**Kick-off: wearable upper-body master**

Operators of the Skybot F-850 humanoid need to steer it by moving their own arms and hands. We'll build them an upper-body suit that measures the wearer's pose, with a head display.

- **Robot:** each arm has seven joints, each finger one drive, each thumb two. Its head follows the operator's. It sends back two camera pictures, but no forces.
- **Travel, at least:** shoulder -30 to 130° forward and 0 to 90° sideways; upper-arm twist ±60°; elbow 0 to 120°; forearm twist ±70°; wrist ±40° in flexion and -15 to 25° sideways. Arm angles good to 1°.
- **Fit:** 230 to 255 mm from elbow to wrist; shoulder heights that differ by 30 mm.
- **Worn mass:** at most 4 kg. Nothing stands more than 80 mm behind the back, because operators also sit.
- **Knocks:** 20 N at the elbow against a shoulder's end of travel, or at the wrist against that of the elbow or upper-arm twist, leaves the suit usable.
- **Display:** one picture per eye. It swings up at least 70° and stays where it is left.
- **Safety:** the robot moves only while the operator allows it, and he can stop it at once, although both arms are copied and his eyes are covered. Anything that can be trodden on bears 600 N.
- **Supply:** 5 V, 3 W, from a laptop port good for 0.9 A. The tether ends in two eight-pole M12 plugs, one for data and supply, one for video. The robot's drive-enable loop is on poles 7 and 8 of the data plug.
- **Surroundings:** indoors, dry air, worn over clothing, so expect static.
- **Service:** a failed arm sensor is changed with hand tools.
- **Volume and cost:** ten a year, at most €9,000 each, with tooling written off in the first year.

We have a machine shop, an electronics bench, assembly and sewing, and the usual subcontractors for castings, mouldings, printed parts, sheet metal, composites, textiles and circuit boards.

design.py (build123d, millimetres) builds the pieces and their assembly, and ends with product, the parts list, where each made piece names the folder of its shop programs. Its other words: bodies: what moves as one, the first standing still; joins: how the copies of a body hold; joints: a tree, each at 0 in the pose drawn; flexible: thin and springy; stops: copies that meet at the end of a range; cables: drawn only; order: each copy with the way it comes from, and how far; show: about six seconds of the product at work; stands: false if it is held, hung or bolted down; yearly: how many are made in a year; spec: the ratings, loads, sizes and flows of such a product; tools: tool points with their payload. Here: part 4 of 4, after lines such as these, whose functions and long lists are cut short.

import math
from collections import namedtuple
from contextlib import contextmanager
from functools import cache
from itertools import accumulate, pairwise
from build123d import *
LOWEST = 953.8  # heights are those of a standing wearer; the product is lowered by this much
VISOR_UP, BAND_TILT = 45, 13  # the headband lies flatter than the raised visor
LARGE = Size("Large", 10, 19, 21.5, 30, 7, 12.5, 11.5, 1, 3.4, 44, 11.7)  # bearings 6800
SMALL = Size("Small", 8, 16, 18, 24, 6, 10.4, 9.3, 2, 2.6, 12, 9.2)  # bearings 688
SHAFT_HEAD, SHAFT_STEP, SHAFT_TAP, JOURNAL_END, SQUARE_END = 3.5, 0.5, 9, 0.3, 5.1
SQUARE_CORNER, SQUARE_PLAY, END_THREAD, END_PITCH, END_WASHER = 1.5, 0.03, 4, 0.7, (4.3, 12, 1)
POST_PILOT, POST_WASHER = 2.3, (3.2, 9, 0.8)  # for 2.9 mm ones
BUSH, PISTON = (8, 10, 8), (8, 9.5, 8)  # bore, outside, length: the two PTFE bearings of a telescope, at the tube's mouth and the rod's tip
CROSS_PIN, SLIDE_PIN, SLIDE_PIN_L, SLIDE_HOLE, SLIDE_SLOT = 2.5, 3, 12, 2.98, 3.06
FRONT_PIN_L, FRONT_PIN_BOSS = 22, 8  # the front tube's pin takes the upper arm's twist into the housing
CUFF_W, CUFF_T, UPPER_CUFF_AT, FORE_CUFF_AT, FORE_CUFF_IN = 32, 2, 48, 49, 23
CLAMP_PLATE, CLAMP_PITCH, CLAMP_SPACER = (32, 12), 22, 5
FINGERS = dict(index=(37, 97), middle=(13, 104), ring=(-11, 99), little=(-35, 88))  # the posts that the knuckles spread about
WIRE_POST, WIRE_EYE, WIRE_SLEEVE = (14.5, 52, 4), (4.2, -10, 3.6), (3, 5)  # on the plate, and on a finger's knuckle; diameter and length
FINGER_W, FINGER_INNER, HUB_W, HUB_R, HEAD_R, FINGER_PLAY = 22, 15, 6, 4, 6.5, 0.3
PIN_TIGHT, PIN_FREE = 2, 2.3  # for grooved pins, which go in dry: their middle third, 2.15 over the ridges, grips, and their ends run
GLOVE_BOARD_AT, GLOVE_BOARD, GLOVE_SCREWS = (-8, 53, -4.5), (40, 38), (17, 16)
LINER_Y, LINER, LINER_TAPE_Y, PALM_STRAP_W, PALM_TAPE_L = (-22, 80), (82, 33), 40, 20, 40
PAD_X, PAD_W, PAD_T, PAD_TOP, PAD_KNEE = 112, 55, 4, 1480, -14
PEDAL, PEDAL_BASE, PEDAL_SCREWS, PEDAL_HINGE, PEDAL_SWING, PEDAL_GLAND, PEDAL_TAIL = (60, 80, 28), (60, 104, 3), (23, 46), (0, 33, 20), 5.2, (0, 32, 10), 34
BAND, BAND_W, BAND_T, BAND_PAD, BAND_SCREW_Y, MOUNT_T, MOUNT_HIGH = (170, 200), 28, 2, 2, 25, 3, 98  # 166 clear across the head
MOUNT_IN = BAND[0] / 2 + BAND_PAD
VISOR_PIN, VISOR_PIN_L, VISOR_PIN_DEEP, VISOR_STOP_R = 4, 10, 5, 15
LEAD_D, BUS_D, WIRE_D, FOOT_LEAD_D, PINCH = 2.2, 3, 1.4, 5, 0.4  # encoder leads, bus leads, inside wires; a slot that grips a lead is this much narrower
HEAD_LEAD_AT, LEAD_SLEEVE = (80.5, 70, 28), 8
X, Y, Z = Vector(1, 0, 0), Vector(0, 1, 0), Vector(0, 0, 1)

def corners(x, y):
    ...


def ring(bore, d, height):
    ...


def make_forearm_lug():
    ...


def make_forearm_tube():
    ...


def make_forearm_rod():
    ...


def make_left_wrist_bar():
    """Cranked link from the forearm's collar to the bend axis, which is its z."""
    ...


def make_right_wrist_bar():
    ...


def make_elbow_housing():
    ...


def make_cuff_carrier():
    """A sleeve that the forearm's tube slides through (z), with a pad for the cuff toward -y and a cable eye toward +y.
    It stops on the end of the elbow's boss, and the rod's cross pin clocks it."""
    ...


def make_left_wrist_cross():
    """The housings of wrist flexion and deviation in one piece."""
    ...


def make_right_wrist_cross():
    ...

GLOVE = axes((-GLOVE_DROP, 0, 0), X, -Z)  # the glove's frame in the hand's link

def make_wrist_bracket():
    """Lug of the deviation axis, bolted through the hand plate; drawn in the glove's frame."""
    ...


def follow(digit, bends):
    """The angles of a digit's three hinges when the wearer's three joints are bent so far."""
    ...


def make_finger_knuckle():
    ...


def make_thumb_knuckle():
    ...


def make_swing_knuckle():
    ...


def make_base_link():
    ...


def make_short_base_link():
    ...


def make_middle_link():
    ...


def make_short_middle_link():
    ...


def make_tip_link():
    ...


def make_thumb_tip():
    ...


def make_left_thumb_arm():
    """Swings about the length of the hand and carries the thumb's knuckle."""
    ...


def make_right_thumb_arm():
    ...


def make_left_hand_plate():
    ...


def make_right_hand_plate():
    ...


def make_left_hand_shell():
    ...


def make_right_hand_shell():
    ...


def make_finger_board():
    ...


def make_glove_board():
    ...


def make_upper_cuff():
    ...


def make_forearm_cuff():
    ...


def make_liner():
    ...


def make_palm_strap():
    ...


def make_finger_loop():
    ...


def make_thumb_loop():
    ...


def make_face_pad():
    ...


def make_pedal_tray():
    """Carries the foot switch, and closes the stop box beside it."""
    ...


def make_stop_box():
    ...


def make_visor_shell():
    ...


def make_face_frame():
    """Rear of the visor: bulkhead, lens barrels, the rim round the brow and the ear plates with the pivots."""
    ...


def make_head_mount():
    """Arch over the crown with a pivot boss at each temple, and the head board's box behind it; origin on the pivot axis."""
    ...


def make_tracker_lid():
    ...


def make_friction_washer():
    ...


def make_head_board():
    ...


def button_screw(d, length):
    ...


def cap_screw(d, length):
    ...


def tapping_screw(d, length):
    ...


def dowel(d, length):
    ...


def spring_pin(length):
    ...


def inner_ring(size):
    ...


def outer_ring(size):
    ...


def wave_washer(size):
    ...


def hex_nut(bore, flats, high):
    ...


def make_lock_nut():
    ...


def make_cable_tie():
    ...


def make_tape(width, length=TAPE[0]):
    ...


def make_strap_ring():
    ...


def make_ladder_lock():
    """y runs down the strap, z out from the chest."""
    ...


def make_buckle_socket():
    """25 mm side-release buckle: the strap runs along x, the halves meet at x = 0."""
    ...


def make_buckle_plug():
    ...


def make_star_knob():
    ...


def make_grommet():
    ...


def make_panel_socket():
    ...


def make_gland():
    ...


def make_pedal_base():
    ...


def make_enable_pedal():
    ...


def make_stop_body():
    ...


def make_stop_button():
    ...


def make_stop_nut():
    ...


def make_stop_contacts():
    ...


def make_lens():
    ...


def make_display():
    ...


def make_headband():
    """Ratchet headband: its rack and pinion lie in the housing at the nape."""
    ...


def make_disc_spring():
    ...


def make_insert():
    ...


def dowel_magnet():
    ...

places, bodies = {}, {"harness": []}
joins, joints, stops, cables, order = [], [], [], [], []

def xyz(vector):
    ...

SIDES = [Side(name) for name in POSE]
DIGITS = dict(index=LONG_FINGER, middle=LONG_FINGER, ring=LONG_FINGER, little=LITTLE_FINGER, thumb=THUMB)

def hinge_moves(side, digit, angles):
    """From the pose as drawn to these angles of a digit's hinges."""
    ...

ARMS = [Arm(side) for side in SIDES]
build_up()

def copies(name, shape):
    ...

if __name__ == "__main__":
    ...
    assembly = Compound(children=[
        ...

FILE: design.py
        *copies("Upper cuff", make_upper_cuff()),  # Upper cuff
        *copies("Elbow housing", make_elbow_housing()),  # Elbow housing
        *copies("Forearm rod", make_forearm_rod()),  # Forearm rod
        *copies("Cuff carrier", make_cuff_carrier()),  # Cuff carrier
        *copies("Forearm cuff", make_forearm_cuff()),  # Forearm cuff
        *copies("Forearm tube", make_forearm_tube()),  # Forearm tube
        *copies("Forearm lug", make_forearm_lug()),  # Forearm lug
        *copies("Left wrist bar", make_left_wrist_bar()),  # Left wrist bar
        *copies("Right wrist bar", make_right_wrist_bar()),  # Right wrist bar
        *copies("Left wrist cross", make_left_wrist_cross()),  # Left wrist cross
        *copies("Right wrist cross", make_right_wrist_cross()),  # Right wrist cross
        *copies("Left wrist bracket", make_wrist_bracket()),  # Left wrist bracket
        *copies("Right wrist bracket", make_wrist_bracket()),  # Right wrist bracket
        *copies("Left hand plate", make_left_hand_plate()),  # Left hand plate
        *copies("Right hand plate", make_right_hand_plate()),  # Right hand plate
        *copies("Left hand shell", make_left_hand_shell()),  # Left hand shell
        *copies("Right hand shell", make_right_hand_shell()),  # Right hand shell
        *copies("Glove board", make_glove_board()),  # Glove board
        *copies("Finger knuckle", make_finger_knuckle()),  # Finger knuckle
        *copies("Thumb knuckle", make_thumb_knuckle()),  # Thumb knuckle
        *copies("Swing knuckle", make_swing_knuckle()),  # Swing knuckle
        *copies("Finger board", make_finger_board()),  # Finger board
        *copies("Left thumb arm", make_left_thumb_arm()),  # Left thumb arm
        *copies("Right thumb arm", make_right_thumb_arm()),  # Right thumb arm
        *copies("Base link", make_base_link()),  # Base link
        *copies("Short base link", make_short_base_link()),  # Short base link
        *copies("Middle link", make_middle_link()),  # Middle link
        *copies("Short middle link", make_short_middle_link()),  # Short middle link
        *copies("Tip link", make_tip_link()),  # Tip link
        *copies("Thumb tip", make_thumb_tip()),  # Thumb tip
        *copies("Finger loop", make_finger_loop()),  # Finger loop
        *copies("Thumb loop", make_thumb_loop()),  # Thumb loop
        *copies("Palm strap", make_palm_strap()),  # Palm strap
        *copies("Liner", make_liner()),  # Liner
        *copies("Head mount", make_head_mount()),  # Head mount
        *copies("Friction washer", make_friction_washer()),  # Friction washer
        *copies("Face frame", make_face_frame()),  # Face frame
        *copies("Visor shell", make_visor_shell()),  # Visor shell
        *copies("Face pad", make_face_pad()),  # Face pad
        *copies("Head board", make_head_board()),  # Head board
        *copies("Tracker lid", make_tracker_lid()),  # Tracker lid
        *copies("Pedal tray", make_pedal_tray()),  # Pedal tray
        *copies("Stop box", make_stop_box()),  # Stop box
        *copies("Screw M3x6", button_screw(3, 6)),  # Screw M3x6
        *copies("Screw M3x10", button_screw(3, 10)),  # Screw M3x10
        *copies("Screw M3x20", button_screw(3, 20)),  # Screw M3x20
        *copies("Cap screw M3x16", cap_screw(3, 16)),  # Cap screw M3x16
        *copies("Cap screw M4x20", cap_screw(4, 20)),  # Cap screw M4x20
        *copies("Pivot screw", button_screw(4, 16)),  # Pivot screw
        *copies("End screw", button_screw(END_THREAD, 8)),  # End screw
        *copies("Tapping screw", tapping_screw(2.2, 6.5)),  # Tapping screw
        *copies("Post screw", tapping_screw(2.9, 9.5)),  # Post screw
        *copies("Insert M3", make_insert()),  # Insert M3
        *copies("Nut M3", hex_nut(3, 5.5, 2.4)),  # Nut M3
        *copies("Lock nut", make_lock_nut()),  # Lock nut
        *copies("Washer M4", ring(4.3, 9, 0.8)),  # Washer M4
        *copies("Washer M5", ring(5.3, 10, 1)),  # Washer M5
        *copies("Disc spring", make_disc_spring()),  # Disc spring
        *copies("End washer", ring(*END_WASHER)),  # End washer
        *copies("Post washer", ring(*POST_WASHER)),  # Post washer
        *copies("Pin 2x16", dowel(PIN_TIGHT, 16)),  # Pin 2x16
        *copies("Pin 2x22", dowel(PIN_TIGHT, FINGER_W)),  # Pin 2x22
        *copies("Spring pin 2.5x12", spring_pin(12)),  # Spring pin 2.5x12
        *copies("Spring pin 2.5x16", spring_pin(16)),  # Spring pin 2.5x16
        *copies("Spring pin 2.5x18", spring_pin(18)),  # Spring pin 2.5x18
        *copies("Spring pin 2.5x22", spring_pin(FRONT_PIN_L)),  # Spring pin 2.5x22
        *copies("Slide pin", dowel(SLIDE_PIN, SLIDE_PIN_L)),  # Slide pin
        *copies("Slide bush", ring(*BUSH)),  # Slide bush
        *copies("Visor pin", dowel(VISOR_PIN, VISOR_PIN_L)),  # Visor pin
        *copies("Cuff spacer", ring(3.2, CLAMP_SPACER, CUFF_T)),  # Cuff spacer
        *copies("Pad spacer", ring(3.2, CLAMP_SPACER, PAD_T)),  # Pad spacer
        *copies("Lead sleeve", ring(BUS_D, LEAD_SLEEVE, 8)),  # Lead sleeve
        *copies("Large inner ring", inner_ring(LARGE)),  # Large inner ring
        *copies("Large outer ring", outer_ring(LARGE)),  # Large outer ring
        *copies("Small inner ring", inner_ring(SMALL)),  # Small inner ring
        *copies("Small outer ring", outer_ring(SMALL)),  # Small outer ring
        *copies("Large wave washer", wave_washer(LARGE)),  # Large wave washer
        *copies("Small wave washer", wave_washer(SMALL)),  # Small wave washer
        *copies("Shaft magnet", dowel_magnet()),  # Shaft magnet
        *copies("Ring magnet", ring(2.05, 6, 3)),  # Ring magnet
        *copies("Star knob", make_star_knob()),  # Star knob
        *copies("Grommet", make_grommet()),  # Grommet
        *copies("Tether socket", make_panel_socket()),  # Tether socket
        *copies("Socket nut", hex_nut(16, 19, 3)),  # Socket nut
        *copies("Cable gland", make_gland()),  # Cable gland
        *copies("Gland nut", hex_nut(12, 15, 5)),  # Gland nut
        *copies("Stop button", make_stop_button()),  # Stop button
        *copies("Stop body", make_stop_body()),  # Stop body
        *copies("Stop nut", make_stop_nut()),  # Stop nut
        *copies("Stop contacts", make_stop_contacts()),  # Stop contacts
        *copies("Pedal base", make_pedal_base()),  # Pedal base
        *copies("Enable pedal", make_enable_pedal()),  # Enable pedal
        *copies("Ladder lock", make_ladder_lock()),  # Ladder lock
        *copies("Strap ring", make_strap_ring()),  # Strap ring
        *copies("Buckle socket", make_buckle_socket()),  # Buckle socket
        *copies("Buckle plug", make_buckle_plug()),  # Buckle plug
        *copies("Cuff tape", make_tape(CUFF_W)),  # Cuff tape
        *copies("Palm tape", make_tape(PALM_STRAP_W, PALM_TAPE_L)),  # Palm tape
        *copies("Liner tape", make_tape(CUFF_W)),  # Liner tape
        *copies("Wire sleeve", ring(WIRE_D, *WIRE_SLEEVE)),  # Wire sleeve
        *copies("Cable tie", make_cable_tie()),  # Cable tie
        *copies("Headband", make_headband()),  # Headband
        *copies("Lens", make_lens()),  # Lens
        *copies("Display", make_display()),  # Display
    ])

PA, AL, SHEET_AL, SS, ROD, CLOTH = "PA12", "aluminium 6061-T6", "aluminium 5052-H32", "stainless steel 303", "aluminium 7075-T6", "fabric"
CREAM, BLACK, ANODISED, BRIGHT, STEEL, WEB, PCB = "#e2d2a6 plastic", "black plastic", "black anodised", "aluminium", "stainless steel", "black fabric", "green plastic"
HARD_COAT, STOP, FOOT_SWITCH = "grey anodised", "emergency stop button 16 mm, 30 mm head, twist release, 2 NC", "foot switch, momentary, 5 A 250 V, 60 x 104"


def made(folder, material, finish):
    return {"folder": folder, "material": material, "finish": finish}


def thread(male, d, pitch, start, end):
    return {"male": male, "d": d, "pitch": pitch, "from": [0, 0, start], "to": [0, 0, end]}


def grooved_pin(length):
    return {"bought": f"grooved pin ISO 8742 {PIN_TIGHT} x {length}, middle third grooved, stainless", "material": SS, "finish": STEEL}


def slotted_pin(length):
    return {"bought": f"slotted spring pin ISO 8752 {CROSS_PIN} x {length}, heavy duty, 4.38 kN", "material": "spring steel", "finish": "oiled spring steel", "flexible": True}


BAND_THREADS = [{"male": False, "d": 3, "pitch": 0.5, "from": [x, y, 0], "to": [x - math.copysign(4, x), y, 0]} for x, y in corners(MOUNT_IN, BAND_SCREW_Y)]


def gesture(seconds, visor=None, enable=None, finger=None, thumb=None, spread=None, **angles):
    move = ({} if visor is None else {"visor": visor - VISOR_UP}) | ({} if enable is None else {"enable": enable})
    for side in SIDES:
        move |= side.moves(**angles)
        for digit, sizes in DIGITS.items() if finger else []:
            move |= hinge_moves(side, digit, follow(sizes, thumb if digit == "thumb" else finger))
        move |= {side.body(f"{name} spread"): to - now for name, to, now in zip(FINGERS, spread or [], side.pose["spread"])}
    return {"move": move, "seconds": seconds}


OPEN_HAND = dict(finger=(0, 5, 5), thumb=(0, 5, 5), swing=10, spread=(-8, 0, 6, 14))

product = {
    "name": "Copying suit for the Skybot F-850",
    "yearly": 10,
    "pieces": {
        "Back plate": made("back_plate", SHEET_AL, ANODISED),
        "Back pad": made("back_pad", "foam", "black fabric"),
        "Slide guide": made("slide_guide", AL, ANODISED),
        "Height slide": made("height_slide", AL, ANODISED),
        "Yoke tube": made("yoke_tube", "aluminium 6061-T4", ANODISED),
        "Yoke clamp": made("yoke_clamp", AL, ANODISED),
        "Hub box": made("hub_box", PA, CREAM),
        "Hub lid": made("hub_lid", PA, CREAM),
        "Hub board": made("hub_board", "FR4", PCB),
        "Shoulder pad": made("shoulder_pad", CLOTH, WEB),
        "Rear strap": made("rear_strap", CLOTH, WEB),
        "Rear lock strap": made("rear_lock_strap", CLOTH, WEB),
        "Lock strap": made("lock_strap", CLOTH, WEB),
        "Front strap": made("front_strap", CLOTH, WEB),
        "Side strap": made("side_strap", CLOTH, WEB),
        "Chest strap": made("chest_strap", CLOTH, WEB),
        "Buckle strap": made("buckle_strap", CLOTH, WEB),
        "Clamp plate": made("clamp_plate", SHEET_AL, BRIGHT),
        "Large sleeve": made("large_sleeve", AL, BRIGHT),
        "Small sleeve": made("small_sleeve", AL, BRIGHT),
        "Large shaft": made("large_shaft", SS, STEEL),
        "Small shaft": made("small_shaft", SS, STEEL) | {"threads": [thread(False, END_THREAD, END_PITCH, SQUARE_END, SQUARE_END - SHAFT_TAP)]},
        "Large spacer": made("large_spacer", SS, STEEL),
        "Small spacer": made("small_spacer", SS, STEEL),
        "Large distance ring": made("large_distance_ring", SS, STEEL),
        "Small distance ring": made("small_distance_ring", SS, STEEL),
        "Large cap": made("large_cap", PA, CREAM),
        "Collar cap": made("collar_cap", PA, BLACK),
        "Small cap": made("small_cap", PA, CREAM),
        "Eye cap": made("small_cap", PA, BLACK),
        "Encoder board": made("encoder_board", "FR4", PCB),
        "Left shoulder block": made("left_shoulder_block", PA, CREAM),
        "Right shoulder block": made("right_shoulder_block", PA, CREAM),
        "Shoulder lug": made("shoulder_lug", AL, BRIGHT),
        "Link tube": made("link_tube", ROD, ANODISED),
        "Link rod": made("link_rod", ROD, HARD_COAT),
        "Cable clip": made("cable_clip", PA, CREAM),
        "Link clip": made("link_clip", PA, CREAM),
        "Left eye": made("eye", AL, ANODISED),
        "Right eye": made("eye", AL, ANODISED),
        "Eye washer": made("eye_washer", SS, STEEL),
        "Left eye housing": made("left_eye_housing", PA, BLACK),
        "Right eye housing": made("right_eye_housing", PA, BLACK),
        "Front tube": made("front_tube", AL, BRIGHT),
        "Rear tube": made("rear_tube", ROD, BRIGHT),
        "Tube bridge": made("tube_bridge", PA, BLACK),
        "Upper rod": made("upper_rod", ROD, HARD_COAT),
        "Front rod": made("front_rod", ROD, HARD_COAT),
        "Slide piston": made("slide_piston", "PTFE", "white plastic"),
        "Rod carrier": made("rod_carrier", AL, ANODISED),
        "Collar": made("collar", PA, CREAM),
        "Arm bar": made("arm_bar", AL, BRIGHT),
        "Upper cuff": made("upper_cuff", CLOTH, WEB),
        "Elbow housing": made("elbow_housing", PA, CREAM),
        "Forearm rod": made("forearm_rod", ROD, HARD_COAT),
        "Cuff carrier": made("cuff_carrier", PA, BLACK),
        "Forearm cuff": made("forearm_cuff", CLOTH, WEB),
        "Forearm tube": made("forearm_tube", AL, ANODISED),
        "Forearm lug": made("forearm_lug", AL, ANODISED),
        "Left wrist bar": made("left_wrist_bar", AL, BRIGHT),
        "Right wrist bar": made("right_wrist_bar", AL, BRIGHT),
        "Left wrist cross": made("left_wrist_cross", PA, CREAM),
        "Right wrist cross": made("right_wrist_cross", PA, CREAM),
        "Left wrist bracket": made("wrist_bracket", AL, "#e2d2a6 paint"),
        "Right wrist bracket": made("wrist_bracket", AL, "#e2d2a6 paint"),
        "Left hand plate": made("left_hand_plate", PA, CREAM),
        "Right hand plate": made("right_hand_plate", PA, CREAM),
        "Left hand shell": made("left_hand_shell", PA, CREAM),
        "Right hand shell": made("right_hand_shell", PA, CREAM),
        "Glove board": made("glove_board", "FR4", PCB),
        "Finger knuckle": made("finger_knuckle", PA, CREAM),
        "Thumb knuckle": made("thumb_knuckle", PA, CREAM),
        "Swing knuckle": made("swing_knuckle", PA, CREAM),
        "Finger board": made("finger_board", "FR4", PCB),
        "Left thumb arm": made("left_thumb_arm", PA, CREAM),
        "Right thumb arm": made("right_thumb_arm", PA, CREAM),
        "Base link": made("base_link", PA, CREAM),
        "Short base link": made("short_base_link", PA, CREAM),
        "Middle link": made("middle_link", PA, CREAM),
        "Short middle link": made("short_middle_link", PA, CREAM),
        "Tip link": made("tip_link", PA, CREAM),
        "Thumb tip": made("thumb_tip", PA, CREAM),
        "Finger loop": made("finger_loop", CLOTH, "white fabric"),
        "Thumb loop": made("thumb_loop", CLOTH, "white fabric"),
        "Palm strap": made("palm_strap", CLOTH, WEB),
        "Liner": made("liner", CLOTH, "white fabric"),
        "Head mount": made("head_mount", PA, CREAM),
        "Friction washer": made("friction_washer", "cork", "cork"),
        "Face frame": made("face_frame", PA, CREAM),
        "Visor shell": made("visor_shell", PA, CREAM),
        "Face pad": made("face_pad", "foam", "black fabric"),
        "Head board": made("head_board", "FR4", PCB),
        "Tracker lid": made("tracker_lid", PA, CREAM),
        "Pedal tray": made("pedal_tray", PA, BLACK),
        "Stop box": made("stop_box", PA, "yellow plastic"),
        "Screw M3x6": {"bought": "ISO7380 M3x6"},
        "Screw M3x10": {"bought": "ISO7380 M3x10"},
        "Screw M3x20": {"bought": "ISO7380 M3x20"},
        "Cap screw M3x16": {"bought": "ISO4762 M3x16"},
        "Cap screw M4x20": {"bought": "ISO4762 M4x20"},
        "Pivot screw": {"bought": "ISO7380 M4x16"},
        "End screw": {"bought": "ISO7380 M4x8"},
        "Tapping screw": {"bought": "TAPPING 2.2x6.5"},
        "Post screw": {"bought": "TAPPING 2.9x9.5"},
        "Insert M3": {"bought": "INSERT M3x4"},
        "Nut M3": {"bought": "ISO4032 M3"},
        "Lock nut": {"bought": "ISO10511 M4"},
        "Washer M4": {"bought": "ISO7089 M4"},
        "Washer M5": {"bought": "ISO7089 M5"},
        "Disc spring": {"bought": "disc spring DIN 2093 A, 8 x 4.2 x 0.4, 210 N", "material": "spring steel 51CrV4", "finish": "blackened steel", "flexible": True},
        "End washer": {"bought": "large or penny washer ISO7093 M4, 12 x 1, zinc steel", "material": "mild steel S235", "finish": "zinc steel"},
        "Post washer": {"bought": "large or penny washer ISO7093 M3, 9 x 0.8, zinc steel", "material": "mild steel S235", "finish": "zinc steel"},
        "Pin 2x16": grooved_pin(16),
        "Pin 2x22": grooved_pin(FINGER_W),
        "Spring pin 2.5x12": slotted_pin(12),
        "Spring pin 2.5x16": slotted_pin(16),
        "Spring pin 2.5x18": slotted_pin(18),
        "Spring pin 2.5x22": slotted_pin(FRONT_PIN_L),
        "Slide pin": {"bought": "hardened dowel pin 3 m6 x 12, steel, ISO 8734", "material": "hardened steel, 60 HRC", "finish": "ground steel", "grams": 0.67},
        "Slide bush": {"bought": "wrapped composite bush 8 x 10 x 8", "material": "mild steel strip with sintered bronze and PTFE lining", "finish": "tin-plated steel", "grams": 1.7},
        "Visor pin": {"bought": "ISO2338 4x10"},
        "Cuff spacer": {"bought": "aluminium round spacer M3 x 2, plain, outside 5", "material": AL, "finish": BRIGHT},
        "Pad spacer": {"bought": "aluminium round spacer M3 x 4, plain, outside 5", "material": AL, "finish": BRIGHT},
        "Lead sleeve": {"bought": "split rubber cable sleeve 3 x 8 x 8", "material": "rubber", "finish": "black rubber"},
        "Large inner ring": {"bought": "BEARING 6800"},
        "Large outer ring": {"bought": "BEARING 6800"},
        "Small inner ring": {"bought": "BEARING 688"},
        "Small outer ring": {"bought": "BEARING 688"},
        "Large wave washer": {"bought": "wave spring washer for a 19 mm bearing seat, 18.6 x 15.2 x 0.2, free height 1.8, 25 N", "material": "spring steel", "finish": "blackened steel", "flexible": True},
        "Small wave washer": {"bought": "wave spring washer for a 16 mm bearing seat, 15.6 x 12.8 x 0.2, free height 1.6, 20 N", "material": "spring steel", "finish": "blackened steel", "flexible": True},
        "Shaft magnet": {"bought": "disc magnet 6 x 2.5, magnetised across (diametrically), neodymium", "material": "neodymium", "finish": "nickel", "grams": 0.53},
        "Ring magnet": {"bought": "ring magnet 6 x 2 x 3, magnetised across, neodymium", "material": "neodymium", "finish": "nickel", "grams": 0.6},
        "Star knob": {"bought": "star knob 25, M5x15 stud, DIN 6336", "material": "PA6", "finish": "black plastic", "grams": 8, "threads": [thread(True, 5, 0.8, 0, -15)]},
        "Grommet": {"bought": "rubber grommet 12 x 8 x 2", "material": "rubber", "finish": "black rubber"},
        "Tether socket": {"bought": "M12 panel socket, 8 poles, 30 V 2 A, M16x1.5", "material": "brass C360", "finish": "nickel", "grams": 16, "threads": [thread(True, 16, 1.5, 0, -15)]},
        "Socket nut": {"bought": "panel nut M16x1.5, hexagon 19, 3 thick, brass", "material": "brass C360", "finish": "nickel", "threads": [thread(False, 16, 1.5, 0, 3)]},
        "Cable gland": {"bought": "GLAND M12", "material": "PA6", "finish": BLACK},
        "Gland nut": {"bought": "gland locknut M12x1.5, hexagon 15, 5 thick, nylon", "material": "PA6", "finish": BLACK, "threads": [thread(False, 12, 1.5, 0, 5)]},
        "Stop button": {"bought": STOP, "material": "PA6", "finish": "red plastic", "grams": 6},
        "Stop body": {"bought": STOP, "material": "PA6", "finish": BLACK, "grams": 5, "threads": [thread(True, 16, 1, -0.5, -9.5)]},
        "Stop nut": {"bought": STOP, "material": "PA6", "finish": BLACK, "grams": 1.5, "threads": [thread(False, 16, 1, -5.9, -2)]},
        "Stop contacts": {"bought": STOP, "material": "PA6", "finish": BLACK, "grams": 5},
        "Pedal base": {"bought": FOOT_SWITCH, "material": "ABS", "finish": BLACK, "grams": 76},
        "Enable pedal": {"bought": FOOT_SWITCH, "material": "ABS", "finish": "grey plastic", "grams": 25},
        "Ladder lock": {"bought": "ladder lock 25 mm, acetal, black", "material": "acetal (POM)", "finish": "black plastic"},
        "Strap ring": {"bought": "rectangular webbing ring for 40 mm, acetal, black", "material": "acetal (POM)", "finish": "black plastic"},
        "Buckle socket": {"bought": "flat webbing buckle for 25 mm, side release, one side adjustable", "material": "acetal (POM)", "finish": "black plastic"},
        "Buckle plug": {"bought": "flat webbing buckle for 25 mm, side release, one side adjustable", "material": "acetal (POM)", "finish": "black plastic"},
        "Cuff tape": {"bought": "hook-and-loop tape 12 x 32", "material": CLOTH, "finish": WEB},
        "Palm tape": {"bought": "hook-and-loop tape 40 x 20", "material": CLOTH, "finish": WEB},
        "Liner tape": {"bought": "hook-and-loop tape 12 x 32", "material": CLOTH, "finish": WEB},
        "Wire sleeve": {"bought": "rubber cable sleeve 1.4 x 3 x 5", "material": "rubber", "finish": "black rubber"},
        "Cable tie": {"bought": "nylon tie for a 7 mm bundle, 4.8 wide", "material": "PA6", "finish": "white plastic", "flexible": True},
        "Headband": {"bought": "ratchet headband 540 to 620 mm, with brass M3 inserts", "material": "PA6", "finish": "black plastic", "grams": 60, "threads": BAND_THREADS},
        "Lens": {"bought": "biconvex lens 34 mm, f 37", "material": "acrylic", "finish": "clear"},
        "Display": {"bought": "display module 44 x 44 x 5 with composite video input, 5 V 0.5 W", "material": "glass", "finish": "black plastic", "grams": 14},
    },
    "bodies": bodies,
    "joins": joins,
    "joints": joints,
    "stops": stops,
    "cables": cables,
    "order": order,
    "tools": [{"on": f"{arm.side.name} hand plate-1", "at": xyz(arm.at("deviation", GLOVE * Pos(*GLOVE_BOARD_AT)).position - Z * LOWEST), "payload_kg": 0} for arm in ARMS],  # it carries nothing
    "show": [
        gesture(1.2, flexion=55, link=120, abduction=30, upper=195, rotation=10, elbow=45, fore=175, pronation=60, bend=-25, deviation=0, visor=0, enable=PEDAL_SWING, **OPEN_HAND),
        gesture(0.4, bend=-10, fore=182, finger=(25, 30, 20), thumb=(8, 12, 8), swing=15, spread=(0, 0, 0, 0)),
        gesture(0.4, bend=10, fore=194, finger=(50, 60, 35), thumb=(15, 25, 15), swing=20),
        gesture(1.2, flexion=95, abduction=25, upper=160, elbow=70, pronation=-20, deviation=20),
        gesture(1.2, flexion=20, link=130, abduction=75, upper=152, rotation=-25, elbow=95, fore=208, pronation=20, bend=35, deviation=-12),
        gesture(0.6, **OPEN_HAND),
        {"move": {j["name"]: 0 for j in joints}, "seconds": 1.2},
    ],
    "spec": {"grams": 3000, "volts": 5, "watts": 3},
    "stands": False,  # it is worn: its wearer carries the harness, the arms and the head display
}
